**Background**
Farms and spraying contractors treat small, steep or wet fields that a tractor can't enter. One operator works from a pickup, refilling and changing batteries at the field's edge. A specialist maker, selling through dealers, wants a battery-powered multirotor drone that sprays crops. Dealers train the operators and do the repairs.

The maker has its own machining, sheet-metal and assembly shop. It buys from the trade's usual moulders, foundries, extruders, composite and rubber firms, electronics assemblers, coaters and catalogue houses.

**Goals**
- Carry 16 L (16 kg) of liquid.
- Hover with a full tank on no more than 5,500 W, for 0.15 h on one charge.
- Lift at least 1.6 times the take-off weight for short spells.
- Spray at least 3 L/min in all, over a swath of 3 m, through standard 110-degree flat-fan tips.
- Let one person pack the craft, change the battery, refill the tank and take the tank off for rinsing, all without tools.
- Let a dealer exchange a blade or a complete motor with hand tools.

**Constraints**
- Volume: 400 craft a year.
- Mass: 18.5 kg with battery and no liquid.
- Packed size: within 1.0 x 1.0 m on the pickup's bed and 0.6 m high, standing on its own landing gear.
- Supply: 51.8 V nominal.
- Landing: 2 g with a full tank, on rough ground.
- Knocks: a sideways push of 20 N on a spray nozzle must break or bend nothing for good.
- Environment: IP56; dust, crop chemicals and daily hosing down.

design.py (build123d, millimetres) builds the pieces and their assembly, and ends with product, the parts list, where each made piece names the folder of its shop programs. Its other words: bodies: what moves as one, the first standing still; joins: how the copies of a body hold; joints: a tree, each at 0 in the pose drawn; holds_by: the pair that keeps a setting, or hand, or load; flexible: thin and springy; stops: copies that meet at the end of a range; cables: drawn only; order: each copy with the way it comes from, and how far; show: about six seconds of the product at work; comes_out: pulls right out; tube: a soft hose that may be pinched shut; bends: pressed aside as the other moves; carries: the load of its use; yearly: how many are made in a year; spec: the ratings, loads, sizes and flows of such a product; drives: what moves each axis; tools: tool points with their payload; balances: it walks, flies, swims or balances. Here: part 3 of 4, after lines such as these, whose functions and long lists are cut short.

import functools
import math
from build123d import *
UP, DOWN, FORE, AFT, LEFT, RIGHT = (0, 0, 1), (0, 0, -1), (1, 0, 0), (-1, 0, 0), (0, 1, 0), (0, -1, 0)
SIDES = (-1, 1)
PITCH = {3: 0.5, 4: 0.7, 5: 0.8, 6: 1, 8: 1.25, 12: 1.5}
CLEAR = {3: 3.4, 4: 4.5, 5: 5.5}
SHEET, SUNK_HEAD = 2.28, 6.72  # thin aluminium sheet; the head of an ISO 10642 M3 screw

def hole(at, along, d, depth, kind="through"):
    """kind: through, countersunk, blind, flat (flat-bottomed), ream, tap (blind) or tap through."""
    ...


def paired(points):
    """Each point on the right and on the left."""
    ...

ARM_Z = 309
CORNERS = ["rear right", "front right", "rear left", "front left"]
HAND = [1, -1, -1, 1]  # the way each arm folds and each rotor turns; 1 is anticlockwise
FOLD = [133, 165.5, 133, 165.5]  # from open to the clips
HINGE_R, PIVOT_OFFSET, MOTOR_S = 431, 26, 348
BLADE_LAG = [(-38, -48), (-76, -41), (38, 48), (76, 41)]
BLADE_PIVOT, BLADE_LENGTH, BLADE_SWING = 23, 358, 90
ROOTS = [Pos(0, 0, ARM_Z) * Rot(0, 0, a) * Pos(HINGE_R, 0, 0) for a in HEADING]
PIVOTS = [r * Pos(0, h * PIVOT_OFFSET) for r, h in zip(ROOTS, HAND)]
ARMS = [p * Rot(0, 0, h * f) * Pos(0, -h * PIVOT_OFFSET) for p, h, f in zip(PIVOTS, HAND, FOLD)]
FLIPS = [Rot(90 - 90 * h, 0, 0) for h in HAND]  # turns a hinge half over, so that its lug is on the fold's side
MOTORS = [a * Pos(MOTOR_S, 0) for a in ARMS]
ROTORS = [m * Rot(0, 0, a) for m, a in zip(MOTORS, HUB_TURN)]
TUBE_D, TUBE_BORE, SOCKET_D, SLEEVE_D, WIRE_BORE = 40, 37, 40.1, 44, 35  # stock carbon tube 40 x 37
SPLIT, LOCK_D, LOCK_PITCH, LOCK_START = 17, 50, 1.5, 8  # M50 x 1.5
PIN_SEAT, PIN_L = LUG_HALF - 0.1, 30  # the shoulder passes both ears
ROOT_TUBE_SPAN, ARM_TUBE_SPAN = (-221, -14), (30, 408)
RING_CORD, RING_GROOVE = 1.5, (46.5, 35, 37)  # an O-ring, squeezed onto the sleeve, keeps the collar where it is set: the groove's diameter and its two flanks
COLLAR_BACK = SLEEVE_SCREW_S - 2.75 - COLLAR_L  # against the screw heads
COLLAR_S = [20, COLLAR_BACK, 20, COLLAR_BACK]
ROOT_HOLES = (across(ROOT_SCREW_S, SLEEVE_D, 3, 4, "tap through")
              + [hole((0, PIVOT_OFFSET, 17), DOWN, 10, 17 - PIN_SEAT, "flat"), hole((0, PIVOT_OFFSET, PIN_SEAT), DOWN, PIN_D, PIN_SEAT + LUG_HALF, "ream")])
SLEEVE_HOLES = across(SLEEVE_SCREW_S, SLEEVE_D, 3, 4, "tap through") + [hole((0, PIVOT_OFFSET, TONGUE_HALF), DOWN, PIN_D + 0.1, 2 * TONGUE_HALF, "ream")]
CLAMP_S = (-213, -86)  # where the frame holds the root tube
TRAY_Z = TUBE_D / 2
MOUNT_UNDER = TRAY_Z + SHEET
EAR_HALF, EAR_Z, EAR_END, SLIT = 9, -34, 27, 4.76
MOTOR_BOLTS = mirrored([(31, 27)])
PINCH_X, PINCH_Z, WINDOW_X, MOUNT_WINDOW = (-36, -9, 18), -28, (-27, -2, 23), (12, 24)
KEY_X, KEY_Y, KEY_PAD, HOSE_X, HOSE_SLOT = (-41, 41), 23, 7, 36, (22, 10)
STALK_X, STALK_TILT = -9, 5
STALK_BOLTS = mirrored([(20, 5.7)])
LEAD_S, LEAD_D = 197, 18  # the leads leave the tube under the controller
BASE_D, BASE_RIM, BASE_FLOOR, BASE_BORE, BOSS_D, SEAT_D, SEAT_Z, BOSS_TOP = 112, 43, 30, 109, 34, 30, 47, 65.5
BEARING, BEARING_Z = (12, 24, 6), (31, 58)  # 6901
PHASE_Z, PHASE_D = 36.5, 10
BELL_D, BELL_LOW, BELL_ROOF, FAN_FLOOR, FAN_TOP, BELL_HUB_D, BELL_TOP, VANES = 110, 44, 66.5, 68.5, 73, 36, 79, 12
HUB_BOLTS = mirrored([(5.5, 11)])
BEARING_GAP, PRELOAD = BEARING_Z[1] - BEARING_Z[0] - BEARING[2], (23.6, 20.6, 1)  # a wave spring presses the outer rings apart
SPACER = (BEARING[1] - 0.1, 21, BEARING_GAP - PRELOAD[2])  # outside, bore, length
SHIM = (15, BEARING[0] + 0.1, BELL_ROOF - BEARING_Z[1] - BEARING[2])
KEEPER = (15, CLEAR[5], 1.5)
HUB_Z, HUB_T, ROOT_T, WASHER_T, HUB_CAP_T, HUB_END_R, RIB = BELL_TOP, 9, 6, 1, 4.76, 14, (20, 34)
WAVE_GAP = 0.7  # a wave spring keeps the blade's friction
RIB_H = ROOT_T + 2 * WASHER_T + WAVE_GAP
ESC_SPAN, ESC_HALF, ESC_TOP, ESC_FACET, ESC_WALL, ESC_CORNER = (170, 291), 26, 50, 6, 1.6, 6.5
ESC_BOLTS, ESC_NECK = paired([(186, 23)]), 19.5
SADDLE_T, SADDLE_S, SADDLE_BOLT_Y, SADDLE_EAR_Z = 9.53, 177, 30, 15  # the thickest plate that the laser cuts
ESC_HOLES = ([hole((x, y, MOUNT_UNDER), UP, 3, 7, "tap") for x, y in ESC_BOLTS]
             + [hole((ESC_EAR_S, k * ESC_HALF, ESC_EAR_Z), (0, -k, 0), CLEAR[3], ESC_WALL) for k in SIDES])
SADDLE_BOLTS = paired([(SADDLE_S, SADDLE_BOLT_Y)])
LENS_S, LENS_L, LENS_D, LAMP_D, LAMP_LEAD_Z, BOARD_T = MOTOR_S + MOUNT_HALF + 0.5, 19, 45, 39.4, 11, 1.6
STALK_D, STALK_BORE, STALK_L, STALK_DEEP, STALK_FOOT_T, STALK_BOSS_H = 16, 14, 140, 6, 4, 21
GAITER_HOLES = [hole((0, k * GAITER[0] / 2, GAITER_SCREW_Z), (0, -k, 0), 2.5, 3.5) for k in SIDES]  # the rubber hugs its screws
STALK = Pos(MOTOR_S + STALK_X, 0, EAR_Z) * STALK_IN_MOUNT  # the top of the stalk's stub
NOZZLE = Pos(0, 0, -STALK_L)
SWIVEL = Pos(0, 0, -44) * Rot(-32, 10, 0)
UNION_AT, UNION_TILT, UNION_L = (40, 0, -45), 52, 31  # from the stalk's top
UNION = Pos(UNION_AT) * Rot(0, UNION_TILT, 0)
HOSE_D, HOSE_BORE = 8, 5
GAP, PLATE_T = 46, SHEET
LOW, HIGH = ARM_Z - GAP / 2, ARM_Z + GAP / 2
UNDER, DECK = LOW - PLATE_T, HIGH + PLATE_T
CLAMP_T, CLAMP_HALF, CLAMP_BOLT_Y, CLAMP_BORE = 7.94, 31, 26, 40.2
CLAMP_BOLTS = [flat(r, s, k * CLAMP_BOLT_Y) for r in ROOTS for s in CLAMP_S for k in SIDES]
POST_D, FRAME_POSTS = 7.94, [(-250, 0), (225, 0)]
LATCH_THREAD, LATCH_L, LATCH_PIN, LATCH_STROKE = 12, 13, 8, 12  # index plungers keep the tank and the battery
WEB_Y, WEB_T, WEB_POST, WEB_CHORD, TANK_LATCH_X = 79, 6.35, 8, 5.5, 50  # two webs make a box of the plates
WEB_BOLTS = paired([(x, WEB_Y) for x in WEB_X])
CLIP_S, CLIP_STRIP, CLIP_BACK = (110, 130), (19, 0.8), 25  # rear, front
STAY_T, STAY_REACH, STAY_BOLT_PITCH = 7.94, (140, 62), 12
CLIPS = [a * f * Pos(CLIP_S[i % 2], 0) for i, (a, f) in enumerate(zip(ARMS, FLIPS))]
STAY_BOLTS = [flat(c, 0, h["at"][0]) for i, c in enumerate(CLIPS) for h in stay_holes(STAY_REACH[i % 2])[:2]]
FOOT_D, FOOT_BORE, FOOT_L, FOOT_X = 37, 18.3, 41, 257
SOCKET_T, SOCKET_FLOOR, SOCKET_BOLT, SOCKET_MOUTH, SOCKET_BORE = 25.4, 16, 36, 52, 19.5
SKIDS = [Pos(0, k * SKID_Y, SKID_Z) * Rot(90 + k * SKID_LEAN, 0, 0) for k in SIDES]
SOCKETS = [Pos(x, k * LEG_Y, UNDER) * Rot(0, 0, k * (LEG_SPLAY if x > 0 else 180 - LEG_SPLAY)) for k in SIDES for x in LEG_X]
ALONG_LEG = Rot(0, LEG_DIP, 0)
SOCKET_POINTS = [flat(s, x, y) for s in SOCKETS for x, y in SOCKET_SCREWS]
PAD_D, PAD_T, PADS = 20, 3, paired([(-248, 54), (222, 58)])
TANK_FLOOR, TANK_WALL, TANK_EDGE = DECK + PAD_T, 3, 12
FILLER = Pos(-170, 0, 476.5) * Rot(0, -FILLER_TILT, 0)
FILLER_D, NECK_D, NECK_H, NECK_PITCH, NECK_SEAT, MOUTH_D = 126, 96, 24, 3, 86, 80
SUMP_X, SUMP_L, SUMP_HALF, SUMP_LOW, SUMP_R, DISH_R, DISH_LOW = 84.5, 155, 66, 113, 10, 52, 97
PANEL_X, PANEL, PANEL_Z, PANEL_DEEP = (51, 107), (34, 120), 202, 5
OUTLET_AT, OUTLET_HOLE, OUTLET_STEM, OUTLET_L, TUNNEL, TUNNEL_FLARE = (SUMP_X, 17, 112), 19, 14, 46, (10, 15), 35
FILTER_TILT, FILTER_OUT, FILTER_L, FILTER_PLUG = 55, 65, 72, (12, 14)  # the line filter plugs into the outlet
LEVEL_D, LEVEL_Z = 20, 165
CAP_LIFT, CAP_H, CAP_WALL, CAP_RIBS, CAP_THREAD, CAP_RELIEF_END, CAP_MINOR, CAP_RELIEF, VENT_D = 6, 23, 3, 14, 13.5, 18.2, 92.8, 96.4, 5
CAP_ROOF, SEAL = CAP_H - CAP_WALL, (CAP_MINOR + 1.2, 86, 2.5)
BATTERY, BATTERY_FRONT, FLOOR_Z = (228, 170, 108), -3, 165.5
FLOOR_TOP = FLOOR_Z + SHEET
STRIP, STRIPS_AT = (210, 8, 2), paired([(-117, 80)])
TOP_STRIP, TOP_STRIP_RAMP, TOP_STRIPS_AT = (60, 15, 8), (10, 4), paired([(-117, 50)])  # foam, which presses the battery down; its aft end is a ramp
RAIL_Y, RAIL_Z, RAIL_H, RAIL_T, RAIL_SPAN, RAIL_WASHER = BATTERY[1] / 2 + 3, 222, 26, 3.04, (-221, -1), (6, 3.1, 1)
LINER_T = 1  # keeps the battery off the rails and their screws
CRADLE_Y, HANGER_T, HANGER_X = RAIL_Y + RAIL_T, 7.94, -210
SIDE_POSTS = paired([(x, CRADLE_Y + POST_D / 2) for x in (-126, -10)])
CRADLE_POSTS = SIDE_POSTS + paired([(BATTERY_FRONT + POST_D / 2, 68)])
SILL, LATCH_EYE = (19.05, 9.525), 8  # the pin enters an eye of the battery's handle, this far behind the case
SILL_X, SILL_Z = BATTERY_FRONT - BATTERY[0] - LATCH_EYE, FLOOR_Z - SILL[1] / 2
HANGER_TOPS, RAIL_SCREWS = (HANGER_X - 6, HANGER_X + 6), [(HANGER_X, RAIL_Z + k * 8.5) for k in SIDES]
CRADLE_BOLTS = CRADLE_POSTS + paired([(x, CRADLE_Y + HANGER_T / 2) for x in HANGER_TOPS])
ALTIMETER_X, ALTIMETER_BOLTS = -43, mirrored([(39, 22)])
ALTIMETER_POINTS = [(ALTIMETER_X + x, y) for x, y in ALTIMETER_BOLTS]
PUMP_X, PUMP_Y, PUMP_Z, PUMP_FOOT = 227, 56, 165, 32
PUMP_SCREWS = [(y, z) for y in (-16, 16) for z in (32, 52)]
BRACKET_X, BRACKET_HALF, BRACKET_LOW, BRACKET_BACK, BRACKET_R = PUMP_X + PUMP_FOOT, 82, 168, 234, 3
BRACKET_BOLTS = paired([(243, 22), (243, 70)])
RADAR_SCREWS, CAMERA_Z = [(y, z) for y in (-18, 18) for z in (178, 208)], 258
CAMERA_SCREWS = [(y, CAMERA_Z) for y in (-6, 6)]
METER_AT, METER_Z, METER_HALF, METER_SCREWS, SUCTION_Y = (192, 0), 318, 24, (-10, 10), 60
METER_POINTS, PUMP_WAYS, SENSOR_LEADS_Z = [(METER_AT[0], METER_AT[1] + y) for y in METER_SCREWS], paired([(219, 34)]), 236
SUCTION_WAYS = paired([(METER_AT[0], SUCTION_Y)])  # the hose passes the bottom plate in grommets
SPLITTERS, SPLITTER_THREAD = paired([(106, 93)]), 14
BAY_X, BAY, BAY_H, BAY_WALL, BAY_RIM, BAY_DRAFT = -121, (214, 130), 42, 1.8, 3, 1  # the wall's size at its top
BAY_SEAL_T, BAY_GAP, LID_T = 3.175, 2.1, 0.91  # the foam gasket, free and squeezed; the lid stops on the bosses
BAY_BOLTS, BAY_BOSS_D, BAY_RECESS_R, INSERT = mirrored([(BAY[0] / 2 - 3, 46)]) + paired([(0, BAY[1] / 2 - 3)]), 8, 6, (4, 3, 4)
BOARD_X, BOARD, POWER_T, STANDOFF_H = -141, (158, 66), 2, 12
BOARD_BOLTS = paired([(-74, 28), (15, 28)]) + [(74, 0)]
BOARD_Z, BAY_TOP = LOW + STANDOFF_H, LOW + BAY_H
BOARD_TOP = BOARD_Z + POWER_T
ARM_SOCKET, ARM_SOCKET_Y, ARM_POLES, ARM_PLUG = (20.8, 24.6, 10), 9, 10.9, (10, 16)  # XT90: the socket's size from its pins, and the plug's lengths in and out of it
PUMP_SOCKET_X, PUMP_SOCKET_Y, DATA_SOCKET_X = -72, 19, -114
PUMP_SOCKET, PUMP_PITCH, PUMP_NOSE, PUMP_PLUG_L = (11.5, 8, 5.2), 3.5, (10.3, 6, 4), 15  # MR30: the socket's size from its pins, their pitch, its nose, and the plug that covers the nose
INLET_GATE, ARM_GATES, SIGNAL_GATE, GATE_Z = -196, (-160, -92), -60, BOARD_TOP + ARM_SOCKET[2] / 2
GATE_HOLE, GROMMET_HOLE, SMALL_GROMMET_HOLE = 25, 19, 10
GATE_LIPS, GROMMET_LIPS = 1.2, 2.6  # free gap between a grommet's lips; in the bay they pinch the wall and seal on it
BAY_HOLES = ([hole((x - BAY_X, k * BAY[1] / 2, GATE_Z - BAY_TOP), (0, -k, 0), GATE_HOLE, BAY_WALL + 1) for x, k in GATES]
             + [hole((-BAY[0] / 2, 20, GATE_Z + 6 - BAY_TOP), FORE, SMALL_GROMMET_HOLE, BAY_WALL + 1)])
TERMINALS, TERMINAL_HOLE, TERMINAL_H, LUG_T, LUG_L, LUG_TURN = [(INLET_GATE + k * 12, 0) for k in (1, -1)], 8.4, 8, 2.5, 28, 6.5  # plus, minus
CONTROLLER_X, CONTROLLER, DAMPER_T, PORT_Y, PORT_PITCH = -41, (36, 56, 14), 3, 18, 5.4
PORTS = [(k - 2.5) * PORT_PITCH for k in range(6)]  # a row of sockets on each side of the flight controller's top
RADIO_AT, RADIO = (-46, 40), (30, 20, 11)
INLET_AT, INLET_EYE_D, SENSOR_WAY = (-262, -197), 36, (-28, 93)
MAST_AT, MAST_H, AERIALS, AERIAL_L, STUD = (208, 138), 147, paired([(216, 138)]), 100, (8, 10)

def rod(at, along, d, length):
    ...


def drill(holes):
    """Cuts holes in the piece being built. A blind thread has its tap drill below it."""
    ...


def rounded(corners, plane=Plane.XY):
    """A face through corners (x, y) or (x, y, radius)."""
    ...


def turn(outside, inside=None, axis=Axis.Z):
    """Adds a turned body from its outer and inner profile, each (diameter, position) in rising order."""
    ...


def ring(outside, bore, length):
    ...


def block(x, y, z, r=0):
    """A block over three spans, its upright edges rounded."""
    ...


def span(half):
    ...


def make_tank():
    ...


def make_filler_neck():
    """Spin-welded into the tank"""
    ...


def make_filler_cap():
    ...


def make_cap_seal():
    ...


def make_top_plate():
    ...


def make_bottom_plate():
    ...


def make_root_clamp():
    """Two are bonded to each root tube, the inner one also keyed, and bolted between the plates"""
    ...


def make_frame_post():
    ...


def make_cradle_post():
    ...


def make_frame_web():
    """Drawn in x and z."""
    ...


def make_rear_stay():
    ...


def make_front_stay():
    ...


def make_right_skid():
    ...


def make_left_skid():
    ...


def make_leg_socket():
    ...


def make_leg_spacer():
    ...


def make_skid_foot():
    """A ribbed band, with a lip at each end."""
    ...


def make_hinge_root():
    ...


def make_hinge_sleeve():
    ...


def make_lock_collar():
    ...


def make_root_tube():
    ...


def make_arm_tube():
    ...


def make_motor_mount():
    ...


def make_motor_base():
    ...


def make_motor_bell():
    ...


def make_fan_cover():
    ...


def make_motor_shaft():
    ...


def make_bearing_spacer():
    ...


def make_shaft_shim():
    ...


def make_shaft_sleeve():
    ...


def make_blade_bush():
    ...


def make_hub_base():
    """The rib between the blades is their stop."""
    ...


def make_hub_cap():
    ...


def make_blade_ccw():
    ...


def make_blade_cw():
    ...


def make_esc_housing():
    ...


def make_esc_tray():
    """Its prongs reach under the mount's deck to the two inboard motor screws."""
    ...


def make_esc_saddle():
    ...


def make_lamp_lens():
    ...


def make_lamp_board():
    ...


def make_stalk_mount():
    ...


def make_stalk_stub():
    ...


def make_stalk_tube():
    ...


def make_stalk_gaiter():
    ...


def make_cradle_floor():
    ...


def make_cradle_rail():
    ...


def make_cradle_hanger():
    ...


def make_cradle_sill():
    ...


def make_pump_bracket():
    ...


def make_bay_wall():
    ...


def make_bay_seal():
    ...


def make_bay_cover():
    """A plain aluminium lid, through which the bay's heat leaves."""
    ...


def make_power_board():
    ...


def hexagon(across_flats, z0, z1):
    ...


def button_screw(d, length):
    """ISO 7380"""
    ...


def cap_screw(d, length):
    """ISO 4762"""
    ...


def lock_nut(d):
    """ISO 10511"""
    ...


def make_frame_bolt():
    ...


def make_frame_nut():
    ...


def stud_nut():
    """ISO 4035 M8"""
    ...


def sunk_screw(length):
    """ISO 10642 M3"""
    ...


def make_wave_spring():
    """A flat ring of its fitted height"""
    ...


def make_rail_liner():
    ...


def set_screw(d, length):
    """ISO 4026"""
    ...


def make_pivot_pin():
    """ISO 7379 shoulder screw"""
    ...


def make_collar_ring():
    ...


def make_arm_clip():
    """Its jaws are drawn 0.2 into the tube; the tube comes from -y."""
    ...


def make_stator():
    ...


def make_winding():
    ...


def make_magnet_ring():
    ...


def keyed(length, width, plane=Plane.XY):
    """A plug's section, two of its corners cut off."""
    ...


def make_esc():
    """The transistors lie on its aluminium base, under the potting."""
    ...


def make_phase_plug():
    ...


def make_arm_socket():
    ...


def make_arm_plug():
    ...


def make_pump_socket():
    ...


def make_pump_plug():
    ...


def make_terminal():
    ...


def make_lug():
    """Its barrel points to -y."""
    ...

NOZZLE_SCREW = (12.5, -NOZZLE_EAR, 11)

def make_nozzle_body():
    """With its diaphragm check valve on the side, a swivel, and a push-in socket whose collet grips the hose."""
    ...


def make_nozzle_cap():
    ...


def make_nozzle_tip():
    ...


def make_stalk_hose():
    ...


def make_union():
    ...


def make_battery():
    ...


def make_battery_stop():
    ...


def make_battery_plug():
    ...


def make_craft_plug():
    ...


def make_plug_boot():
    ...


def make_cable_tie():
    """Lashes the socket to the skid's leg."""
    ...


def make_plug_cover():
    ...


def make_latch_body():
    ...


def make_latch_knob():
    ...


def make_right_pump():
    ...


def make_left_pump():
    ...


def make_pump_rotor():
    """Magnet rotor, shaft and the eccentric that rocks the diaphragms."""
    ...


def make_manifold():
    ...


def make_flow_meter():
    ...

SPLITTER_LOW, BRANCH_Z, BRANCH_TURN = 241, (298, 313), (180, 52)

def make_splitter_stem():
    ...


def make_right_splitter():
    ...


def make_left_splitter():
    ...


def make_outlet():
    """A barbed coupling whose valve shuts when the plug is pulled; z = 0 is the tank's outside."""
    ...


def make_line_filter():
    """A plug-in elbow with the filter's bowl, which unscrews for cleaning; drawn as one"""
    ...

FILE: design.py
def make_outlet_seal():
    bore = OUTLET_STEM - 0.6
    with BuildPart() as part:
        turn([(24, -2), (24, 0), (OUTLET_HOLE, 0), (OUTLET_HOLE, TANK_WALL), (22, TANK_WALL), (OUTLET_HOLE - 1, 5)], [(bore, -2), (bore, 5)])
    return part.part

def make_level_sensor():
    with BuildPart() as part:
        add([rod((0, 0, 0), LEFT, LEVEL_D, PANEL_DEEP), block(span(5), (0, PANEL_DEEP), (0, LEVEL_D))])
        add(block(span(4), (1, PANEL_DEEP - 1), (LEVEL_D - 7, LEVEL_D)), mode=Mode.SUBTRACT)
    return part.part


def make_strainer():
    with BuildPart() as part:
        turn([(62, -38), (MOUTH_D - 1, 0), (MOUTH_D + 5, 0), (MOUTH_D + 5, 1)], [(0, -38), (0, -36.8), (60, -36.8), (MOUTH_D - 3, 0), (MOUTH_D - 3, 1)])
        with Locations((0, 0, -19)), PolarLocations(34, 16):
            Box(12, 2, 28, mode=Mode.SUBTRACT)
    return part.part


def make_vent_valve():
    """Its skirt lies under the cap's air holes: it lets air in and keeps liquid from coming out."""
    with BuildPart() as part:
        turn([(8, -1.6), (18, -0.5), (18, 0), (VENT_D, 0), (VENT_D, CAP_WALL), (7, CAP_WALL), (6, CAP_WALL + 0.8)])
    return part.part


def make_altimeter():
    with BuildPart() as part:
        add([block(span(45), span(27), (-4, 0), 4), block(span(34), span(25), (-22, -4), 3)])
        drill([hole((x, y, 0), DOWN, CLEAR[3], 4) for x, y in ALTIMETER_BOLTS])
    return part.part


def make_radar():
    with BuildPart() as part:
        extrude(rounded([(0, 154), (16, 150, 2), (33, 155, 2), (16, 221, 2), (0, 217)], Plane.XZ), 31, both=True)
        drill([hole((0, y, z), FORE, 3, 8) for y, z in RADAR_SCREWS])
    return part.part


def make_camera():
    with BuildPart() as part:
        add([block((0, 17), span(11), (CAMERA_Z - 10, CAMERA_Z + 10), 1.5), rod((17, 0, CAMERA_Z), FORE, 14, 10)])
        drill([hole((0, y, z), FORE, 3, 8) for y, z in CAMERA_SCREWS] + [hole((27, 0, CAMERA_Z), AFT, 10, 1)])
    return part.part


def unit_case(size, sockets):
    """A small case with keyed sockets in its top."""
    x, y, z = size
    with BuildPart() as part:
        add(block(span(x / 2), span(y / 2), (0, z), 3))
        extrude([keyed(9, 4, Plane((u, v, z), x_dir=LEFT, z_dir=UP)) for u, v in sockets], 5, DOWN, mode=Mode.SUBTRACT)
    return part.part


def make_flight_controller():
    return unit_case(CONTROLLER, paired([(x, PORT_Y) for x in PORTS]))


def make_receiver():
    return unit_case(RADIO, [(x, 0) for x in PORTS[1:-1]])


def make_antenna():
    """On a mast that lifts it above the liquid and away from the power leads."""
    r, long = STUD[0] / 2, STUD[1]
    with BuildPart() as part:
        revolve(rounded([(2, -long), (r, -long), (r, 0), (10, 0), (10, 3), (r, 16), (r, MAST_H - 6), (10, MAST_H), (25, MAST_H), (24, MAST_H + 14, 7), (0, MAST_H + 16), (0, MAST_H), (2, MAST_H)], Plane.XZ), Axis.Z)
    return part.part


def make_aerial():
    with BuildPart() as part:
        turn([(5, -AERIAL_L), (7, 2 - AERIAL_L), (9, -22), (12, -18), (12, 0), (STUD[0], 0), STUD])
    return part.part


def grommet(groove, bore, lips=GROMMET_LIPS):
    """Those in the bay's wall have a slit membrane that closes round the leads; it is left open here"""
    rim, half = round(1.25 * groove), lips / 2
    with BuildPart() as part:
        turn([(rim - 2, -3.2), (rim, -half), (groove, -half), (groove, half), (rim, half), (rim - 2, 3.2)], [(bore, -3.2), (bore, 3.2)])
    return part.part


def make_bay_vent():
    """Its membrane passes air for the barometer, and no water."""
    with BuildPart() as part:
        add([grommet(SMALL_GROMMET_HOLE, 6, GATE_LIPS), rod((0, 0, 2), UP, 7, 0.3)])
    return part.part


def make_insert():
    outside, bore, long = INSERT
    with BuildPart() as part:
        turn([(outside, -long), (outside, 0)], [(bore, -long), (bore, 0)])
    return part.part


def make_standoff():
    with BuildPart() as part:
        add(hexagon(5.5, 0, STANDOFF_H))
        drill([hole((0, 0, 0), UP, 3, STANDOFF_H)])
    return part.part


# ======== Where the copies stand

def facing(at, way):
    """A place whose z points along way: out of a screw's hole."""
    return Plane(Vector(*at), z_dir=Vector(*way)).location


def on_top(points, z):
    return [Pos(x, y, z) for x, y in points]


def beneath(points, z):
    return [Pos(x, y, z) * Rot(180, 0, 0) for x, y in points]


def each(frames, places=(Location(),)):
    return [f * p for f in frames for p in places]


def heads(holes):
    return [facing(h["at"], [-v for v in h["along"]]) for h in holes]


HERE = [Location()]
FIXED_HALVES, MOVING_HALVES = [r * f for r, f in zip(ROOTS, FLIPS)], [a * f for a, f in zip(ARMS, FLIPS)]
STALKS, STALK_MOUNTS = each(ARMS, [STALK]), each(MOTORS, [Pos(STALK_X, 0, EAR_Z)])
BLADE_EYES = [Rot(0, 0, a) * Pos(BLADE_PIVOT, 0, HUB_Z + HUB_T) for a in (0, 180)]
BLADES = [[r * eye * Pos(0, 0, WASHER_T + ROOT_T / 2) * Rot(0, 0, lag) for eye, lag in zip(BLADE_EYES, lags)] for r, lags in zip(ROTORS, BLADE_LAG)]
HUB_TOP = HUB_Z + HUB_T + RIB_H + HUB_CAP_T
BAY_PLACE, GATE_IN = Pos(BAY_X, 0, BAY_TOP), BAY_WALL / 2 + (BAY_TOP - GATE_Z) * math.tan(math.radians(BAY_DRAFT))
BAY_POINTS, BOARD_POINTS = [(BAY_X + x, y) for x, y in BAY_BOLTS], [(BOARD_X + x, y) for x, y in BOARD_BOLTS]
IN_WALL = each([BAY_PLACE], each(heads(BAY_HOLES), [Pos(0, 0, -GATE_IN)]))
ARM_SOCKETS = [Pos(x, k * ARM_SOCKET_Y, BOARD_TOP) * Rot(0, 0, 90 - 90 * k) for k in SIDES for x in ARM_GATES]
PUMP_SOCKETS = [Pos(PUMP_SOCKET_X, k * PUMP_SOCKET_Y, BOARD_TOP) * Rot(0, 0, 90 - 90 * k) for k in SIDES]
LUGS = [Pos(*at, BOARD_TOP + TERMINAL_H) * Rot(0, 0, k * LUG_TURN) for at, k in zip(TERMINALS, SIDES)]
CAP = FILLER * Pos(0, 0, CAP_LIFT)
LATCHES = [Pos(SILL_X, 0, FLOOR_Z - SILL[1])] + [facing((TANK_LATCH_X, k * (WEB_Y + WEB_T / 2), ARM_Z), (0, -k, 0)) for k in SIDES]
PUMPS = on_top(paired([(PUMP_X, PUMP_Y)]), PUMP_Z)
PLUG = Pos(-322, -230.3, 185) * Rot(0, -23, 0)
TIE = PLUG * Pos(0, 0, -10) * Rot(0, 34, 0)
WALL = BRACKET_X + SHEET
OUTLET = Plane(OUTLET_AT, x_dir=(math.sin(math.radians(FILTER_TILT)), 0, math.cos(math.radians(FILTER_TILT))), z_dir=LEFT).location
COLLARS = [a * Pos(s, 0) for a, s in zip(ARMS, COLLAR_S)]
RAIL_HEADS = ([facing((x, k * (CRADLE_Y + HANGER_T), z), (0, k, 0)) for k in SIDES for x, z in RAIL_SCREWS]
              + [facing((x, math.copysign(CRADLE_Y + POST_D, y), RAIL_Z), (0, y, 0)) for x, y in SIDE_POSTS])
STAY_PLACE = Plane.YZ.offset(-STAY_T / 2).location


def upright(y, thickness):
    """Flat pieces drawn in x and z, on the right and on the left, their inner faces y from the middle."""
    return [Pos(0, v, 0) * Rot(90, 0, 0) for v in (-y, y + thickness)]


AT = {
    "Bottom plate": [Pos(0, 0, UNDER)], "Top plate": [Pos(0, 0, HIGH)],
    "Root clamp": each(ROOTS, [Plane.YZ.offset(s - CLAMP_T / 2).location for s in CLAMP_S]),
    "Root tube": ROOTS, "Hinge root": FIXED_HALVES, "Root screw": each(ROOTS, heads(ROOT_HOLES[:2])),
    "Clamp key": each(ROOTS, [Pos(CLAMP_S[0], 0, GAP / 2 - 0.1)]),
    "Pivot pin": each(FIXED_HALVES, [Pos(0, PIVOT_OFFSET, PIN_SEAT)]), "Pivot nut": each(FIXED_HALVES, beneath([(0, PIVOT_OFFSET)], PIN_SEAT - PIN_L)),
    "Frame post": on_top(FRAME_POSTS, LOW), "Frame web": upright(WEB_Y - WEB_T / 2, WEB_T), "Rear stay": each(CLIPS[::2], [STAY_PLACE]), "Front stay": each(CLIPS[1::2], [STAY_PLACE]),
    "Arm clip": CLIPS, "Clip screw": each(CLIPS, [facing((0, CLIP_BACK - CLIP_STRIP[1], 0), RIGHT)]),
    "Frame bolt": on_top(CLAMP_BOLTS + STAY_BOLTS, DECK), "Frame nut": beneath(CLAMP_BOLTS + STAY_BOLTS, UNDER),
    "Top screw": on_top(FRAME_POSTS, DECK), "Bottom screw": beneath(FRAME_POSTS, UNDER), "Top web screw": on_top(WEB_BOLTS, DECK), "Bottom web screw": beneath(WEB_BOLTS, UNDER),
    "Right skid": SKIDS[:1], "Left skid": SKIDS[1:], "Skid foot": each(SKIDS, [Pos(k * FOOT_X, 0) * Rot(0, 90, 0) for k in SIDES]), "Leg socket": SOCKETS,
    "Leg bolt": each(SOCKETS, [ALONG_LEG * facing((SOCKET_BOLT, SOCKET_T / 2, 0), LEFT)]), "Leg nut": each(SOCKETS, [ALONG_LEG * facing((SOCKET_BOLT, -SOCKET_T / 2, 0), RIGHT)]),
    "Leg spacer": on_top(SOCKET_POINTS, LOW), "Socket screw": on_top(SOCKET_POINTS, DECK),
    "Cradle floor": [Pos(0, 0, FLOOR_Z)], "Cradle post": on_top(CRADLE_POSTS, FLOOR_TOP), "Cradle rail": upright(RAIL_Y, RAIL_T), "Rail liner": upright(RAIL_Y - LINER_T, LINER_T),
    "Cradle hanger": upright(CRADLE_Y, HANGER_T),
    "Cradle sill": [Pos(SILL_X, 0, SILL_Z)], "Floor screw": beneath(CRADLE_POSTS, FLOOR_Z),
    "Cradle screw": on_top(CRADLE_BOLTS, LOW), "Rail washer": RAIL_HEADS, "Rail screw": each(RAIL_HEADS, [Pos(0, 0, RAIL_WASHER[2])]),
    "Sill screw": [facing((SILL_X, k * (CRADLE_Y + HANGER_T), SILL_Z), (0, k, 0)) for k in SIDES],
    "Latch body": LATCHES[:1], "Latch knob": LATCHES[:1], "Battery strip": on_top(STRIPS_AT, FLOOR_TOP), "Battery stop": beneath(TOP_STRIPS_AT, UNDER),
    "Battery": HERE, "Battery plug": [PLUG], "Craft plug": [PLUG], "Plug boot": [PLUG], "Cable tie": [TIE],
    "Plug cover": [Pos(-335, -150, 92) * Rot(0, -10, 0)],
    "Altimeter": [Pos(ALTIMETER_X, 0, FLOOR_Z)], "Altimeter screw": on_top(ALTIMETER_POINTS, FLOOR_TOP), "Altimeter nut": beneath(ALTIMETER_POINTS, FLOOR_Z - 4),
    "Pump bracket": HERE, "Bracket bolt": on_top(BRACKET_BOLTS, LOW), "Bracket nut": beneath(BRACKET_BOLTS, UNDER - SHEET),
    "Right pump": PUMPS[:1], "Left pump": PUMPS[1:], "Right pump rotor": [PUMPS[0] * Pos(-4, 0)], "Left pump rotor": [PUMPS[1] * Pos(-4, 0)], "Manifold": [Pos(PUMP_X + 7, 0)],
    "Pump screw": [facing((WALL, k * PUMP_Y + y, PUMP_Z + z), FORE) for k in SIDES for y, z in PUMP_SCREWS],
    "Radar": [Pos(WALL, 0)], "Camera": [Pos(WALL, 0)], "Sensor screw": [facing((BRACKET_X, y, z), AFT) for y, z in RADAR_SCREWS + CAMERA_SCREWS],
    "Flow meter": on_top([METER_AT], 0), "Meter screw": beneath(METER_POINTS, UNDER),
    "Splitter stem": on_top(SPLITTERS, 0), "Splitter collet": beneath(SPLITTERS, SPLITTER_LOW), "Right splitter": on_top(SPLITTERS[:1], 0), "Left splitter": on_top(SPLITTERS[1:], 0),
    "Standoff": on_top(BOARD_POINTS, LOW), "Standoff screw": beneath(BOARD_POINTS, UNDER), "Power board": [Pos(BOARD_X, 0, BOARD_Z)], "Board screw": on_top(BOARD_POINTS, BOARD_TOP),
    "Terminal": on_top(TERMINALS, BOARD_TOP), "Lug": LUGS, "Lug screw": each(LUGS, [Pos(0, 0, LUG_T)]), "Arm socket": ARM_SOCKETS, "Arm plug": ARM_SOCKETS,
    "Pump socket": PUMP_SOCKETS, "Pump plug": PUMP_SOCKETS,
    "Damper pad": [Pos(CONTROLLER_X, 0, LOW)], "Flight controller": [Pos(CONTROLLER_X, 0, LOW + DAMPER_T)], "Receiver": on_top([RADIO_AT], LOW),
    "Bay wall": [BAY_PLACE], "Bay insert": on_top(BAY_POINTS, BAY_TOP + BAY_GAP), "Bay seal": [BAY_PLACE * Pos(0, 0, BAY_GAP - BAY_SEAL_T)], "Bay cover": [BAY_PLACE * Pos(0, 0, BAY_GAP)],
    "Bay screw": on_top(BAY_POINTS, BAY_TOP + BAY_GAP + LID_T), "Grommet": IN_WALL[:-1], "Bay vent": IN_WALL[-1:],
    "Inlet grommet": on_top([INLET_AT], UNDER + PLATE_T / 2), "Plate grommet": on_top(PUMP_WAYS + SUCTION_WAYS, UNDER + PLATE_T / 2),
    "Sensor grommet": on_top([SENSOR_WAY], UNDER + PLATE_T / 2), "Bracket grommet": [facing((BRACKET_X + SHEET / 2, 0, SENSOR_LEADS_Z), FORE)],
    "Antenna": on_top([MAST_AT], DECK), "Mast nut": beneath([MAST_AT], HIGH), "Aerial": on_top(AERIALS, UNDER), "Aerial nut": on_top(AERIALS, LOW),
    "Tank pad": beneath(PADS, DECK), "Tank": HERE, "Tank latch body": LATCHES[1:], "Tank latch knob": LATCHES[1:],
    "Outlet seal": [OUTLET * Rot(180, 0, 0)], "Outlet": [OUTLET], "Line filter": [OUTLET],
    "Level sensor": [Pos(PANEL_X[0], SUMP_HALF - PANEL_DEEP, LEVEL_Z)], "Strainer": [FILLER * Pos(0, 0, NECK_H)],
    "Filler neck": [FILLER], "Filler cap": [CAP], "Cap seal": [CAP * Pos(0, 0, CAP_ROOF - SEAL[2])], "Vent valve": [CAP * Pos(0, 0, CAP_ROOF)],
}
ON_ARM = {
    "Hinge sleeve": MOVING_HALVES, "Arm tube": ARMS, "Sleeve screw": each(ARMS, heads(SLEEVE_HOLES[:2])), "Motor mount": MOTORS,
    "Pinch screw": each(MOTORS, [facing((x, -EAR_HALF, PINCH_Z), RIGHT) for x in PINCH_X]), "Key screw": each(MOTORS, [facing((x, k * KEY_Y, 0), (0, k, 0)) for x in KEY_X for k in SIDES]),
    "Motor base": MOTORS, "Stator": MOTORS, "Winding": MOTORS, "Bearing outer ring": each(MOTORS, [Pos(0, 0, z) for z in BEARING_Z]),
    "Bearing spacer": each(MOTORS, [Pos(0, 0, BEARING_Z[1] - SPACER[2])]), "Preload spring": each(MOTORS, [Pos(0, 0, BEARING_Z[0] + BEARING[2])]),
    "Inboard motor screw": each(MOTORS, beneath(MOTOR_BOLTS[:2], TRAY_Z)), "Outboard motor screw": each(MOTORS, beneath(MOTOR_BOLTS[2:], MOUNT_UNDER)),
    "ESC tray": ARMS, "ESC": ARMS, "ESC housing": ARMS, "ESC screw": each(ARMS, beneath(ESC_BOLTS, TRAY_Z)), "ESC saddle": each(ARMS, [Plane.YZ.offset(SADDLE_S - SADDLE_T / 2).location]),
    "Saddle screw": each(ARMS, beneath(SADDLE_BOLTS, SADDLE_EAR_Z)), "Saddle nut": each(ARMS, on_top(SADDLE_BOLTS, MOUNT_UNDER)),
    "Housing screw": each(ARMS, heads(ESC_HOLES[2:])), "Phase plug": ARMS,
    "Lead sleeve": each(ARMS, [Pos(LEAD_S, 0, TUBE_D / 2 - 4.6)]), "Phase sleeve": each(ARMS, [facing((ESC_SPAN[1] - 3, 0, PHASE_Z), FORE)]),
    "Lamp board": each(ARMS, [Pos(ARM_TUBE_SPAN[1], 0) * Rot(0, 90, 0)]), "Lamp lens": each(ARMS, [Pos(LENS_S, 0) * Rot(0, 90, 0)]),
    "Stalk mount": STALK_MOUNTS, "Stalk screw": each(STALK_MOUNTS, beneath(STALK_BOLTS, -STALK_FOOT_T)), "Stalk tube": STALKS,
    "Stalk stub": STALKS, "Stalk gaiter": STALKS, "Gaiter screw": each(STALKS, heads(GAITER_HOLES)),
    "Stalk hose": STALKS, "Union": each(STALKS, [UNION]), "Union collet": each(STALKS, [UNION * Rot(180, 0, 0), UNION * Pos(0, 0, UNION_L)]),
    "Nozzle body": each(STALKS, [NOZZLE]), "Nozzle screw": each(STALKS, [NOZZLE * facing(NOZZLE_SCREW, RIGHT)]),
    "Nozzle cap": each(STALKS, [NOZZLE * SWIVEL]), "Nozzle tip": each(STALKS, [NOZZLE * SWIVEL]),
}
ON_ROTOR = {
    "Motor bell": ROTORS, "Magnet ring": ROTORS, "Motor shaft": ROTORS, "Shaft shim": each(ROTORS, [Pos(0, 0, BELL_ROOF - SHIM[2])]),
    "Shaft sleeve": each(ROTORS, [Pos(0, 0, BEARING_Z[0] + BEARING[2])]),
    "Bearing inner ring": each(MOTORS, [Pos(0, 0, z) for z in BEARING_Z]), "Shaft keeper": each(ROTORS, beneath([(0, 0)], BEARING_Z[0])),
    "Keeper screw": each(ROTORS, beneath([(0, 0)], BEARING_Z[0] - KEEPER[2])), "Fan cover": ROTORS,
    "Hub base": each(ROTORS, [Pos(0, 0, HUB_Z)]), "Hub cap": each(ROTORS, [Pos(0, 0, HUB_TOP - HUB_CAP_T)]), "Hub screw": each(ROTORS, on_top(HUB_BOLTS, HUB_TOP)),
    "Blade bush": each(ROTORS, BLADE_EYES), "Lower blade washer": each(ROTORS, BLADE_EYES), "Upper blade washer": each(ROTORS, each(BLADE_EYES, [Pos(0, 0, WASHER_T + ROOT_T)])),
    "Wave spring": each(ROTORS, each(BLADE_EYES, [Pos(0, 0, RIB_H - WAVE_GAP)])),
    "Blade screw": each(ROTORS, on_top([(k * BLADE_PIVOT, 0) for k in SIDES], HUB_TOP)),
}
AT |= ON_ARM | ON_ROTOR | {"Lock collar": COLLARS, "Collar ring": each(COLLARS, [facing((sum(RING_GROOVE[1:]) / 2, 0, 0), FORE)]),
                           "Blade CCW": BLADES[0] + BLADES[3], "Blade CW": BLADES[1] + BLADES[2]}


def copies(name, piece):
    return [place * piece for place in AT[name]]


if __name__ == "__main__":
    assembly = Compound(children=[
        *copies("Bottom plate", make_bottom_plate()),  # Bottom plate
        *copies("Top plate", make_top_plate()),  # Top plate
        *copies("Root tube", make_root_tube()),  # Root tube
        *copies("Root clamp", make_root_clamp()),  # Root clamp
        *copies("Clamp key", set_screw(3, 5)),  # Clamp key
        *copies("Hinge root", make_hinge_root()),  # Hinge root
        *copies("Root screw", button_screw(3, 4)),  # Root screw
        *copies("Pivot pin", make_pivot_pin()),  # Pivot pin
        *copies("Pivot nut", lock_nut(4)),  # Pivot nut
        *copies("Frame post", make_frame_post()),  # Frame post
        *copies("Frame web", make_frame_web()),  # Frame web
        *copies("Rear stay", make_rear_stay()),  # Rear stay
        *copies("Front stay", make_front_stay()),  # Front stay
        *copies("Arm clip", make_arm_clip()),  # Arm clip
        *copies("Clip screw", button_screw(4, 6)),  # Clip screw
        *copies("Frame bolt", make_frame_bolt()),  # Frame bolt
        *copies("Frame nut", make_frame_nut()),  # Frame nut
        *copies("Top screw", button_screw(4, 10)),  # Top screw
        *copies("Bottom screw", button_screw(4, 10)),  # Bottom screw
        *copies("Top web screw", button_screw(3, 8)),  # Top web screw
        *copies("Bottom web screw", button_screw(3, 8)),  # Bottom web screw
        *copies("Right skid", make_right_skid()),  # Right skid
        *copies("Left skid", make_left_skid()),  # Left skid
        *copies("Skid foot", make_skid_foot()),  # Skid foot
        *copies("Leg socket", make_leg_socket()),  # Leg socket
        *copies("Leg bolt", button_screw(4, 35)),  # Leg bolt
        *copies("Leg nut", lock_nut(4)),  # Leg nut
        *copies("Leg spacer", make_leg_spacer()),  # Leg spacer
        *copies("Socket screw", cap_screw(4, 60)),  # Socket screw
        *copies("Cradle floor", make_cradle_floor()),  # Cradle floor
        *copies("Cradle post", make_cradle_post()),  # Cradle post
        *copies("Cradle rail", make_cradle_rail()),  # Cradle rail
        *copies("Cradle hanger", make_cradle_hanger()),  # Cradle hanger
        *copies("Cradle sill", make_cradle_sill()),  # Cradle sill
        *copies("Floor screw", button_screw(4, 10)),  # Floor screw
        *copies("Cradle screw", button_screw(4, 10)),  # Cradle screw
        *copies("Rail washer", ring(*RAIL_WASHER)),  # Rail washer
        *copies("Rail screw", button_screw(3, 12)),  # Rail screw
        *copies("Sill screw", button_screw(4, 16)),  # Sill screw
        *copies("Latch body", make_latch_body()),  # Latch body
        *copies("Latch knob", make_latch_knob()),  # Latch knob
        *copies("Battery strip", block(span(STRIP[0] / 2), span(STRIP[1] / 2), (0, STRIP[2]))),  # Battery strip
        *copies("Rail liner", make_rail_liner()),  # Rail liner
        *copies("Battery stop", make_battery_stop()),  # Battery stop
        *copies("Battery", make_battery()),  # Battery
        *copies("Battery plug", make_battery_plug()),  # Battery plug
        *copies("Craft plug", make_craft_plug()),  # Craft plug
        *copies("Plug boot", make_plug_boot()),  # Plug boot
        *copies("Cable tie", make_cable_tie()),  # Cable tie
        *copies("Plug cover", make_plug_cover()),  # Plug cover
        *copies("Altimeter", make_altimeter()),  # Altimeter
        *copies("Altimeter screw", sunk_screw(12)),  # Altimeter screw
        *copies("Altimeter nut", lock_nut(3)),  # Altimeter nut
        *copies("Pump bracket", make_pump_bracket()),  # Pump bracket
        *copies("Bracket bolt", button_screw(4, 12)),  # Bracket bolt
        *copies("Bracket nut", lock_nut(4)),  # Bracket nut
        *copies("Right pump", make_right_pump()),  # Right pump
        *copies("Right pump rotor", make_pump_rotor()),  # Right pump rotor
        *copies("Left pump", make_left_pump()),  # Left pump
        *copies("Left pump rotor", make_pump_rotor()),  # Left pump rotor
        *copies("Pump screw", button_screw(4, 8)),  # Pump screw
        *copies("Manifold", make_manifold()),  # Manifold
        *copies("Radar", make_radar()),  # Radar
        *copies("Camera", make_camera()),  # Camera
        *copies("Sensor screw", button_screw(3, 8)),  # Sensor screw
        *copies("Flow meter", make_flow_meter()),  # Flow meter
        *copies("Meter screw", button_screw(3, 8)),  # Meter screw
        *copies("Splitter stem", make_splitter_stem()),  # Splitter stem
        *copies("Splitter collet", ring(15, HOSE_D, 4)),  # Splitter collet
        *copies("Right splitter", make_right_splitter()),  # Right splitter
        *copies("Left splitter", make_left_splitter()),  # Left splitter
        *copies("Standoff", make_standoff()),  # Standoff
        *copies("Standoff screw", button_screw(3, 8)),  # Standoff screw
        *copies("Power board", make_power_board()),  # Power board
        *copies("Board screw", button_screw(3, 6)),  # Board screw
        *copies("Terminal", make_terminal()),  # Terminal
        *copies("Lug", make_lug()),  # Lug
        *copies("Lug screw", button_screw(6, 10)),  # Lug screw
        *copies("Arm socket", make_arm_socket()),  # Arm socket
        *copies("Arm plug", make_arm_plug()),  # Arm plug
        *copies("Pump socket", make_pump_socket()),  # Pump socket
        *copies("Pump plug", make_pump_plug()),  # Pump plug
        *copies("Damper pad", block(span(CONTROLLER[0] / 2), span(CONTROLLER[1] / 2), (0, DAMPER_T), 4)),  # Damper pad
        *copies("Flight controller", make_flight_controller()),  # Flight controller
        *copies("Receiver", make_receiver()),  # Receiver
        *copies("Bay wall", make_bay_wall()),  # Bay wall
        *copies("Bay insert", make_insert()),  # Bay insert
        *copies("Bay vent", make_bay_vent()),  # Bay vent
        *copies("Bay seal", make_bay_seal()),  # Bay seal
        *copies("Bay cover", make_bay_cover()),  # Bay cover
        *copies("Bay screw", button_screw(3, 5)),  # Bay screw
        *copies("Grommet", grommet(GATE_HOLE, 19, GATE_LIPS)),  # Grommet
        *copies("Inlet grommet", grommet(GATE_HOLE, 19)),  # Inlet grommet
        *copies("Plate grommet", grommet(GROMMET_HOLE, 14)),  # Plate grommet
        *copies("Sensor grommet", grommet(SMALL_GROMMET_HOLE, 6)),  # Sensor grommet
        *copies("Bracket grommet", grommet(SMALL_GROMMET_HOLE, 6)),  # Bracket grommet
        *copies("Antenna", make_antenna()),  # Antenna
        *copies("Mast nut", stud_nut()),  # Mast nut
        *copies("Aerial", make_aerial()),  # Aerial
        *copies("Aerial nut", stud_nut()),  # Aerial nut
        *copies("Tank pad", rod((0, 0, 0), DOWN, PAD_D, PAD_T)),  # Tank pad
        *copies("Tank", make_tank()),  # Tank
        *copies("Filler neck", make_filler_neck()),  # Filler neck
        *copies("Tank latch body", make_latch_body()),  # Tank latch body
        *copies("Tank latch knob", make_latch_knob()),  # Tank latch knob
        *copies("Outlet seal", make_outlet_seal()),  # Outlet seal
        *copies("Outlet", make_outlet()),  # Outlet
        *copies("Line filter", make_line_filter()),  # Line filter
        *copies("Level sensor", make_level_sensor()),  # Level sensor
        *copies("Strainer", make_strainer()),  # Strainer
        *copies("Filler cap", make_filler_cap()),  # Filler cap
        *copies("Cap seal", make_cap_seal()),  # Cap seal
        *copies("Vent valve", make_vent_valve()),  # Vent valve
        *copies("Hinge sleeve", make_hinge_sleeve()),  # Hinge sleeve
        *copies("Lock collar", make_lock_collar()),  # Lock collar
        *copies("Collar ring", make_collar_ring()),  # Collar ring
        *copies("Arm tube", make_arm_tube()),  # Arm tube
        *copies("Sleeve screw", cap_screw(3, 4)),  # Sleeve screw
        *copies("Lead sleeve", ring(LEAD_D + 0.3, 16, 8)),  # Lead sleeve
        *copies("Phase sleeve", ring(PHASE_D + 0.2, 8, 7)),  # Phase sleeve
        *copies("Motor mount", make_motor_mount()),  # Motor mount
        *copies("Pinch screw", cap_screw(3, 16)),  # Pinch screw
        *copies("Key screw", button_screw(3, 5)),  # Key screw
        *copies("Motor base", make_motor_base()),  # Motor base
        *copies("Stator", make_stator()),  # Stator
        *copies("Winding", make_winding()),  # Winding
        *copies("Magnet ring", make_magnet_ring()),  # Magnet ring
        *copies("Bearing outer ring", ring(BEARING[1], 16.4, BEARING[2])),  # Bearing outer ring
        *copies("Bearing inner ring", ring(15.8, BEARING[0], BEARING[2])),  # Bearing inner ring
        *copies("Bearing spacer", make_bearing_spacer()),  # Bearing spacer

        *copies("Preload spring", ring(*PRELOAD)),  # Preload spring
        *copies("Inboard motor screw", cap_screw(4, 10)),  # Inboard motor screw
        *copies("Outboard motor screw", cap_screw(4, 8)),  # Outboard motor screw
        *copies("Motor bell", make_motor_bell()),  # Motor bell
        *copies("Motor shaft", make_motor_shaft()),  # Motor shaft
        *copies("Shaft shim", make_shaft_shim()),  # Shaft shim
        *copies("Shaft sleeve", make_shaft_sleeve()),  # Shaft sleeve
        *copies("Shaft keeper", ring(*KEEPER)),  # Shaft keeper
        *copies("Keeper screw", button_screw(5, 10)),  # Keeper screw
        *copies("Fan cover", make_fan_cover()),  # Fan cover
        *copies("Hub base", make_hub_base()),  # Hub base
        *copies("Hub cap", make_hub_cap()),  # Hub cap
        *copies("Hub screw", button_screw(3, 30)),  # Hub screw
        *copies("Blade bush", make_blade_bush()),  # Blade bush
        *copies("Lower blade washer", ring(22, 8.2, WASHER_T)),  # Lower blade washer
        *copies("Upper blade washer", ring(22, 8.2, WASHER_T)),  # Upper blade washer
        *copies("Wave spring", make_wave_spring()),  # Wave spring
        *copies("Blade screw", button_screw(5, 20)),  # Blade screw
        *copies("Blade CCW", make_blade_ccw()),  # Blade CCW
        *copies("Blade CW", make_blade_cw()),  # Blade CW
        *copies("ESC tray", make_esc_tray()),  # ESC tray
        *copies("ESC", make_esc()),  # ESC
        *copies("ESC housing", make_esc_housing()),  # ESC housing
        *copies("ESC screw", button_screw(3, 8)),  # ESC screw
        *copies("Housing screw", button_screw(3, 6)),  # Housing screw
        *copies("Phase plug", make_phase_plug()),  # Phase plug
        *copies("ESC saddle", make_esc_saddle()),  # ESC saddle
        *copies("Saddle screw", cap_screw(3, 12)),  # Saddle screw
        *copies("Saddle nut", lock_nut(3)),  # Saddle nut
        *copies("Lamp board", make_lamp_board()),  # Lamp board
        *copies("Lamp lens", make_lamp_lens()),  # Lamp lens
        *copies("Stalk mount", make_stalk_mount()),  # Stalk mount
        *copies("Stalk screw", cap_screw(3, 10)),  # Stalk screw
        *copies("Stalk stub", make_stalk_stub()),  # Stalk stub
        *copies("Stalk tube", make_stalk_tube()),  # Stalk tube
        *copies("Stalk gaiter", make_stalk_gaiter()),  # Stalk gaiter
        *copies("Gaiter screw", button_screw(3, 6)),  # Gaiter screw
        *copies("Stalk hose", make_stalk_hose()),  # Stalk hose
        *copies("Union", make_union()),  # Union
        *copies("Union collet", ring(13, HOSE_D, 3.5)),  # Union collet
        *copies("Nozzle body", make_nozzle_body()),  # Nozzle body
        *copies("Nozzle screw", cap_screw(3, 10)),  # Nozzle screw
        *copies("Nozzle cap", make_nozzle_cap()),  # Nozzle cap
        *copies("Nozzle tip", make_nozzle_tip()),  # Nozzle tip
    ])


# ======== The product

def point(place, x=0, y=0, z=0):
    return list((place * Pos(x, y, z)).position)


def way(place, direction):
    return list(((place * Pos(*direction)).position - place.position).normalized())


def thread(male, d, start, end, pitch=None):
    return {"male": male, "d": d, "pitch": pitch or PITCH[d], "from": list(start), "to": list(end)}


def named(piece, group=0, groups=1):
    """The copies of a piece, or those of one corner or side."""
    count = len(AT[piece]) // groups
    return [f"{piece}-{group * count + k + 1}" for k in range(count)]


def of(i, piece):
    return named(piece, i, 4)


def blades(i):
    return named("Blade CCW" if HAND[i] > 0 else "Blade CW", i // 2, 2)


def place_of(copy):
    piece, _, number = copy.rpartition("-")
    return AT[piece][int(number) - 1]


def put(names, direction=UP, travel=40, frame=None):
    """Steps that bring copies in from a direction: in their own coordinates, or in those of frame."""
    steps = {}
    for name in names:
        steps.setdefault(tuple(round(v, 6) + 0.0 for v in way(frame or place_of(name), direction)), []).append(name)
    return [{"put": together, "from": list(key), "travel": travel} for key, together in steps.items()]


def unit(names, direction, travel):
    """The parts of one bought unit, which go in together."""
    return [{"put": names, "from": list(direction), "travel": travel}]


def group(name, first, steps, direction, travel):
    return [{"group": name, "steps": [{"put": first}, *steps]}, {"put": ["@" + name], "from": list(direction), "travel": travel}]


WORLD = Location()


def motor_steps(i):
    outer, inner = of(i, "Bearing outer ring"), of(i, "Bearing inner ring")
    steps = (unit([outer[1], inner[1]], DOWN, 45) + put(of(i, "Bearing spacer") + of(i, "Shaft sleeve"), DOWN, frame=WORLD) + put(of(i, "Preload spring"), DOWN)
             + unit([outer[0], inner[0]], DOWN, 20) + unit(of(i, "Stator") + of(i, "Winding"), UP, 30)
             + group(f"{CORNERS[i]} bell", of(i, "Motor bell"), put(of(i, "Motor shaft"), UP, 60) + put(of(i, "Magnet ring"), DOWN) + put(of(i, "Shaft shim"), DOWN), UP, 45)
             + put(of(i, "Shaft keeper")) + put(of(i, "Keeper screw")) + put(of(i, "Phase sleeve"), DOWN, 10))
    return group(f"{CORNERS[i]} motor", of(i, "Motor base"), steps, way(ARMS[i], FORE), 120)


def stalk_steps(i):
    swivel = STALKS[i] * NOZZLE * SWIVEL
    steps = (put(of(i, "Stalk gaiter")) + put(of(i, "Stalk stub")) + put(of(i, "Gaiter screw"))
             + [{"put": of(i, "Stalk hose"), "in_place": "threaded"}] + put(of(i, "Nozzle body"), DOWN) + put(of(i, "Nozzle screw"))
             + unit(of(i, "Union") + of(i, "Union collet"), way(STALKS[i] * UNION, UP), 20)
             + group(f"{CORNERS[i]} nozzle", of(i, "Nozzle cap"), put(of(i, "Nozzle tip")), way(swivel, DOWN), 25))
    return put(of(i, "Stalk mount"), DOWN) + put(of(i, "Stalk screw")) + group(f"{CORNERS[i]} stalk", of(i, "Stalk tube"), steps, way(STALKS[i], DOWN), 30)


def arm_steps(i):
    steps = (group(f"{CORNERS[i]} collar", of(i, "Lock collar"), put(of(i, "Collar ring"), UP, 10), way(ARMS[i], FORE), 70)
             + put(of(i, "Arm tube"), FORE, 60) + put(of(i, "Sleeve screw")) + put(of(i, "Motor mount"), FORE, 120)
             + put(of(i, "Key screw")) + put(of(i, "Pinch screw")) + group(f"{CORNERS[i]} controller", of(i, "ESC tray"), put(of(i, "ESC")), way(ARMS[i], AFT), 30) + put(of(i, "Lead sleeve"), UP, 15)
             + put(of(i, "ESC saddle"), DOWN, 50) + put(of(i, "Saddle screw")) + put(of(i, "Saddle nut")) + motor_steps(i) + put(of(i, "Inboard motor screw") + of(i, "Outboard motor screw"))
             + put(of(i, "Phase plug")) + put(of(i, "ESC housing")) + put(of(i, "ESC screw") + of(i, "Housing screw")) + put(of(i, "Lamp board")) + put(of(i, "Lamp lens")) + stalk_steps(i))
    name, out = f"{CORNERS[i]} arm", way(MOVING_HALVES[i], RIGHT)
    lowered = {"put": ["@" + name], "path": [[80 * v for v in out], [0, 0, 480]]}  # down beside the frame, then into the fork and the clip
    return [group(name, of(i, "Hinge sleeve"), steps, out, 80)[0], lowered] + put(of(i, "Pivot pin"), travel=45) + put(of(i, "Pivot nut"), travel=12)


def propeller_steps(i):
    steps = put(of(i, "Blade bush")) + put(of(i, "Lower blade washer")) + put(blades(i)) + put(of(i, "Upper blade washer")) + put(of(i, "Wave spring")) + put(of(i, "Hub cap")) + put(of(i, "Blade screw"))
    return put(of(i, "Fan cover")) + group(f"{CORNERS[i]} propeller", of(i, "Hub base"), steps, UP, 60) + put(of(i, "Hub screw"))


def skid_steps(k, skid_name):
    steps = ([{"put": [foot], "along": skid_name} for foot in named("Skid foot", k, 2)]
             + put(named("Leg socket", k, 2), way(ALONG_LEG, AFT), 45) + put(named("Leg bolt", k, 2)) + put(named("Leg nut", k, 2)))
    return group(skid_name[:-2].lower(), [skid_name], steps, DOWN, 30)


def root_steps(i):
    inner, outer = of(i, "Root clamp")
    return put(of(i, "Hinge root"), FORE, 50) + put(of(i, "Root screw")) + put([outer], DOWN, 160) + put([inner], DOWN, 30) + put(of(i, "Clamp key"), travel=10)


def frame_steps():
    cradle = (put(named("Battery strip")) + put(named("Cradle post")) + put(named("Floor screw")) + put(named("Cradle sill"), DOWN)
              + put(named("Cradle hanger"), UP, 130, WORLD) + put(named("Sill screw")) + put(named("Cradle rail"), UP, 90, WORLD) + put(named("Rail washer")) + put(named("Rail screw")) + put(named("Rail liner"), UP, 90, WORLD)
              + unit(named("Latch body") + named("Latch knob"), DOWN, 30) + put(named("Altimeter"), DOWN) + put(named("Altimeter screw")) + put(named("Altimeter nut")))
    nose = (put(named("Bracket grommet")) + put(named("Radar") + named("Camera"), FORE) + put(named("Sensor screw"))
            + [s for side in ("Right", "Left") for s in unit(named(side + " pump") + named(side + " pump rotor"), AFT, 40)] + put(named("Pump screw")) + put(named("Manifold"), DOWN))
    board = put(named("Terminal") + named("Arm socket") + named("Pump socket"))
    wall = put(named("Bay insert")) + put(named("Grommet") + named("Bay vent"), travel=15)
    return ([{"put": named("Bottom plate")}] + put(named("Inlet grommet") + named("Plate grommet") + named("Sensor grommet")) + put(named("Battery stop"))
            + put(named("Frame post") + named("Frame web"), UP, 50, WORLD) + put(named("Bottom screw") + named("Bottom web screw")) + group("bay", named("Bay wall"), wall, UP, 60)
            + put(named("Standoff")) + put(named("Standoff screw")) + group("power board", named("Power board"), board, UP, 60) + put(named("Board screw"))
            + put(named("Damper pad")) + put(named("Flight controller") + named("Receiver")) + put(named("Aerial"), DOWN) + put(named("Aerial nut"))
            + put(named("Flow meter")) + put(named("Meter screw"))
            + [s for k in (0, 1) for s in unit(named("Splitter stem", k, 2) + named("Splitter collet", k, 2), DOWN, 30)] + put(named("Right splitter") + named("Left splitter"))
            + group("cradle", named("Cradle floor"), cradle, DOWN, 40) + put(named("Cradle screw"))
            + group("pump set", named("Pump bracket"), nose, DOWN, 40) + put(named("Bracket bolt")) + put(named("Bracket nut"), travel=7.5)
            + [s for i in range(4) for s in group(f"{CORNERS[i]} root", of(i, "Root tube"), root_steps(i), UP, 60)]
            + put(named("Rear stay") + named("Front stay") + named("Leg spacer"), UP, 60, WORLD) + put(named("Top plate")) + put(named("Top screw") + named("Top web screw"))
            + put(named("Frame bolt"), travel=60) + put(named("Frame nut"), travel=10) + put(named("Arm clip"), RIGHT) + put(named("Clip screw"))
            + skid_steps(0, "Right skid-1") + skid_steps(1, "Left skid-1") + put(named("Socket screw"), travel=65) + put(named("Tank pad"), DOWN)
            + put(named("Antenna")) + [{"put": named("Mast nut"), "path": [[0, 0, -10], [100, -100, 0]]}]
            + [s for body, knob in zip(named("Tank latch body"), named("Tank latch knob")) for s in unit([body, knob], way(place_of(body), DOWN), 40)])


def wiring_steps():
    """With the arms on, every lead is plugged in through the open hatch; then the lid is shut."""
    plugs = [{"put": [plug], "path": [[(pull + 0.2) * v for v in way(place_of(plug), LEFT)], [0, 0, 60]]}
             for piece, pull in (("Pump plug", PUMP_NOSE[1]), ("Arm plug", ARM_PLUG[0])) for plug in named(piece)]
    return (unit(named("Craft plug") + named("Plug boot"), RIGHT, 30) + [{"put": named("Cable tie"), "in_place": "tied"}] + put(named("Lug")) + put(named("Lug screw"))
            + plugs + put(named("Bay seal")) + put(named("Bay cover")) + put(named("Bay screw")))


def pulled(knobs):
    return {knob: [LATCH_STROKE * v for v in way(place_of(knob), DOWN)] for knob in knobs}


def tank_steps():
    fittings = put(named("Filler neck")) + put(named("Outlet seal"), DOWN, 10) + put(named("Outlet"), UP, 60) + put(named("Level sensor"), LEFT, 15)
    built, lowered = group("tank", named("Tank"), fittings, UP, 260)
    return ([built, lowered | {"aside": pulled(named("Tank latch knob"))}] + put(named("Line filter"), UP, 20) + put(named("Strainer"), UP, 50)
            + group("cap", named("Filler cap"), put(named("Vent valve"), DOWN) + put(named("Cap seal"), DOWN), way(FILLER, UP), 30))


def battery_steps():
    return [{"put": named("Battery"), "from": list(AFT), "travel": 260, "aside": pulled(named("Latch knob"))}] + put(named("Battery plug"), UP, 20) + put(named("Plug cover"), AFT)


def arm_joints(i):
    name, opened = CORNERS[i], {f"{c} fold": angle for c, angle in zip(CORNERS, FOLD)}
    joints = [{"name": f"{name} fold", "type": "hinge", "on": "frame", "moves": f"{name} arm", "at": point(PIVOTS[i]), "axis": [0, 0, -HAND[i]], "range": [0, FOLD[i]],
               "holds_by": [f"Arm clip-{i + 1}", f"Arm tube-{i + 1}"], **({"after": {f"{CORNERS[i - 1]} fold": FOLD[i - 1]}} if i % 2 else {})},
              {"name": f"{name} lock", "type": "turn-slide", "on": f"{name} arm", "moves": f"{name} collar", "at": point(ARMS[i], COLLAR_S[i]), "axis": way(ARMS[i], AFT),
               "range": [COLLAR_S[i] - COLLAR_BACK, COLLAR_S[i] - LOCK_START], "holds_by": [f"Collar ring-{i + 1}", f"Hinge sleeve-{i + 1}"], "after": opened},
              {"name": f"{name} rotor", "type": "hinge", "on": f"{name} arm", "moves": f"{name} rotor", "at": point(MOTORS[i], z=SEAT_Z), "axis": [0, 0, HAND[i]], "after": opened}]
    for k, lag in enumerate(BLADE_LAG[i]):
        joints.append({"name": f"{name} blade {k + 1}", "type": "hinge", "on": f"{name} rotor", "moves": f"{name} blade {k + 1}", "at": point(BLADES[i][k]), "axis": [0, 0, 1],
                       "range": [-BLADE_SWING - lag, BLADE_SWING - lag], "holds_by": [of(i, "Upper blade washer")[k], blades(i)[k]],
                       "after": opened | ({f"{name} blade 1": -BLADE_LAG[i][0]} if k else {})})
    return joints


def arm_joins(i):
    one = lambda a, b, how: [[x, y, how] for x in of(i, a) for y in of(i, b)]
    return (one("Root tube", "Hinge root", "glue") + one("Arm tube", "Hinge sleeve", "glue") + one("Motor mount", "Arm tube", "clamp") + one("Stator", "Motor base", "glue")
            + one("Bearing outer ring", "Motor base", "glue") + one("Magnet ring", "Motor bell", "glue") + one("Motor shaft", "Motor bell", "press")
            + one("ESC", "ESC tray", "glue") + one("Lamp lens", "Arm tube", "glue") + one("Lamp board", "Arm tube", "glue") + one("Stalk stub", "Stalk mount", "glue")
            + one("Stalk gaiter", "Stalk stub", "press") + one("Stalk gaiter", "Stalk tube", "press") + one("Nozzle body", "Stalk tube", "clamp")
            + one("Root clamp", "Root tube", "glue") + one("Fan cover", "Motor bell", "glue") + one("Lead sleeve", "Arm tube", "press") + one("Phase sleeve", "Motor base", "press")
            + one("Union", "Stalk hose", "press") + one("Stalk hose", "Nozzle body", "press")  # gripped by their collets
            + one("Phase plug", "ESC", "press")  # held by its sprung contacts
            + one("Nozzle cap", "Nozzle body", "press"))  # a quarter-turn bayonet, on a swivel that is set by hand and is no joint here


# Rails and leads
#   51.8 V (58.8 full), 106 A hovering with a full tank, 185 A at rated torque, 285 A for seconds: battery, fused at 200 A with a time delay -> anti-spark plug,
#     200 A and 400 A peak (pulling it isolates the craft) -> 6 AWG silicone pair -> lugs on the power board, which is laid for 285 A
#   51.8 V, 26 A hovering, limited to 70 A: board's XT90 sockets -> 12 AWG silicone pair in each arm -> speed controller -> phase plug -> stator
#   51.8 V, 1.2 A, fused at 5 A: board's three-pole sockets -> each pump. The third core carries the flight controller's pulse, which sets the rate; with none the pump stands
#   12 V, twice 1 A: two fused converters on the board -> six-core lead -> the flight controller's two supply inputs, either of which keeps it and the radio alive;
#     through it the radio, both radars and the camera. The same lead brings the pack's voltage, divided by 21, and takes the two pump pulses to the board
#   5 V: flight controller -> antenna, flow meter, level sensor; each speed controller -> its lamp board
#   Signal lead in each arm: throttle to the speed controller; current, speed and temperature back. The flight controller warns and lands on low voltage or charge
#   Radio: commands and disarming in, telemetry and the camera's video out, by a coaxial lead to each aerial under the frame
# Each signal and pump lead has its cores in one sheath and is drawn as one cable, the signal leads without their plugs
RED, BLACK, PALE = "#d8202a rubber", "black rubber", "#eee8c8 plastic"


def stop(at, direction, place=WORLD, body="frame"):
    return [body, point(place, *at), way(place, direction)]


def cable(d, finish, *stops):
    return {"d": d, "finish": finish, "through": list(stops)}
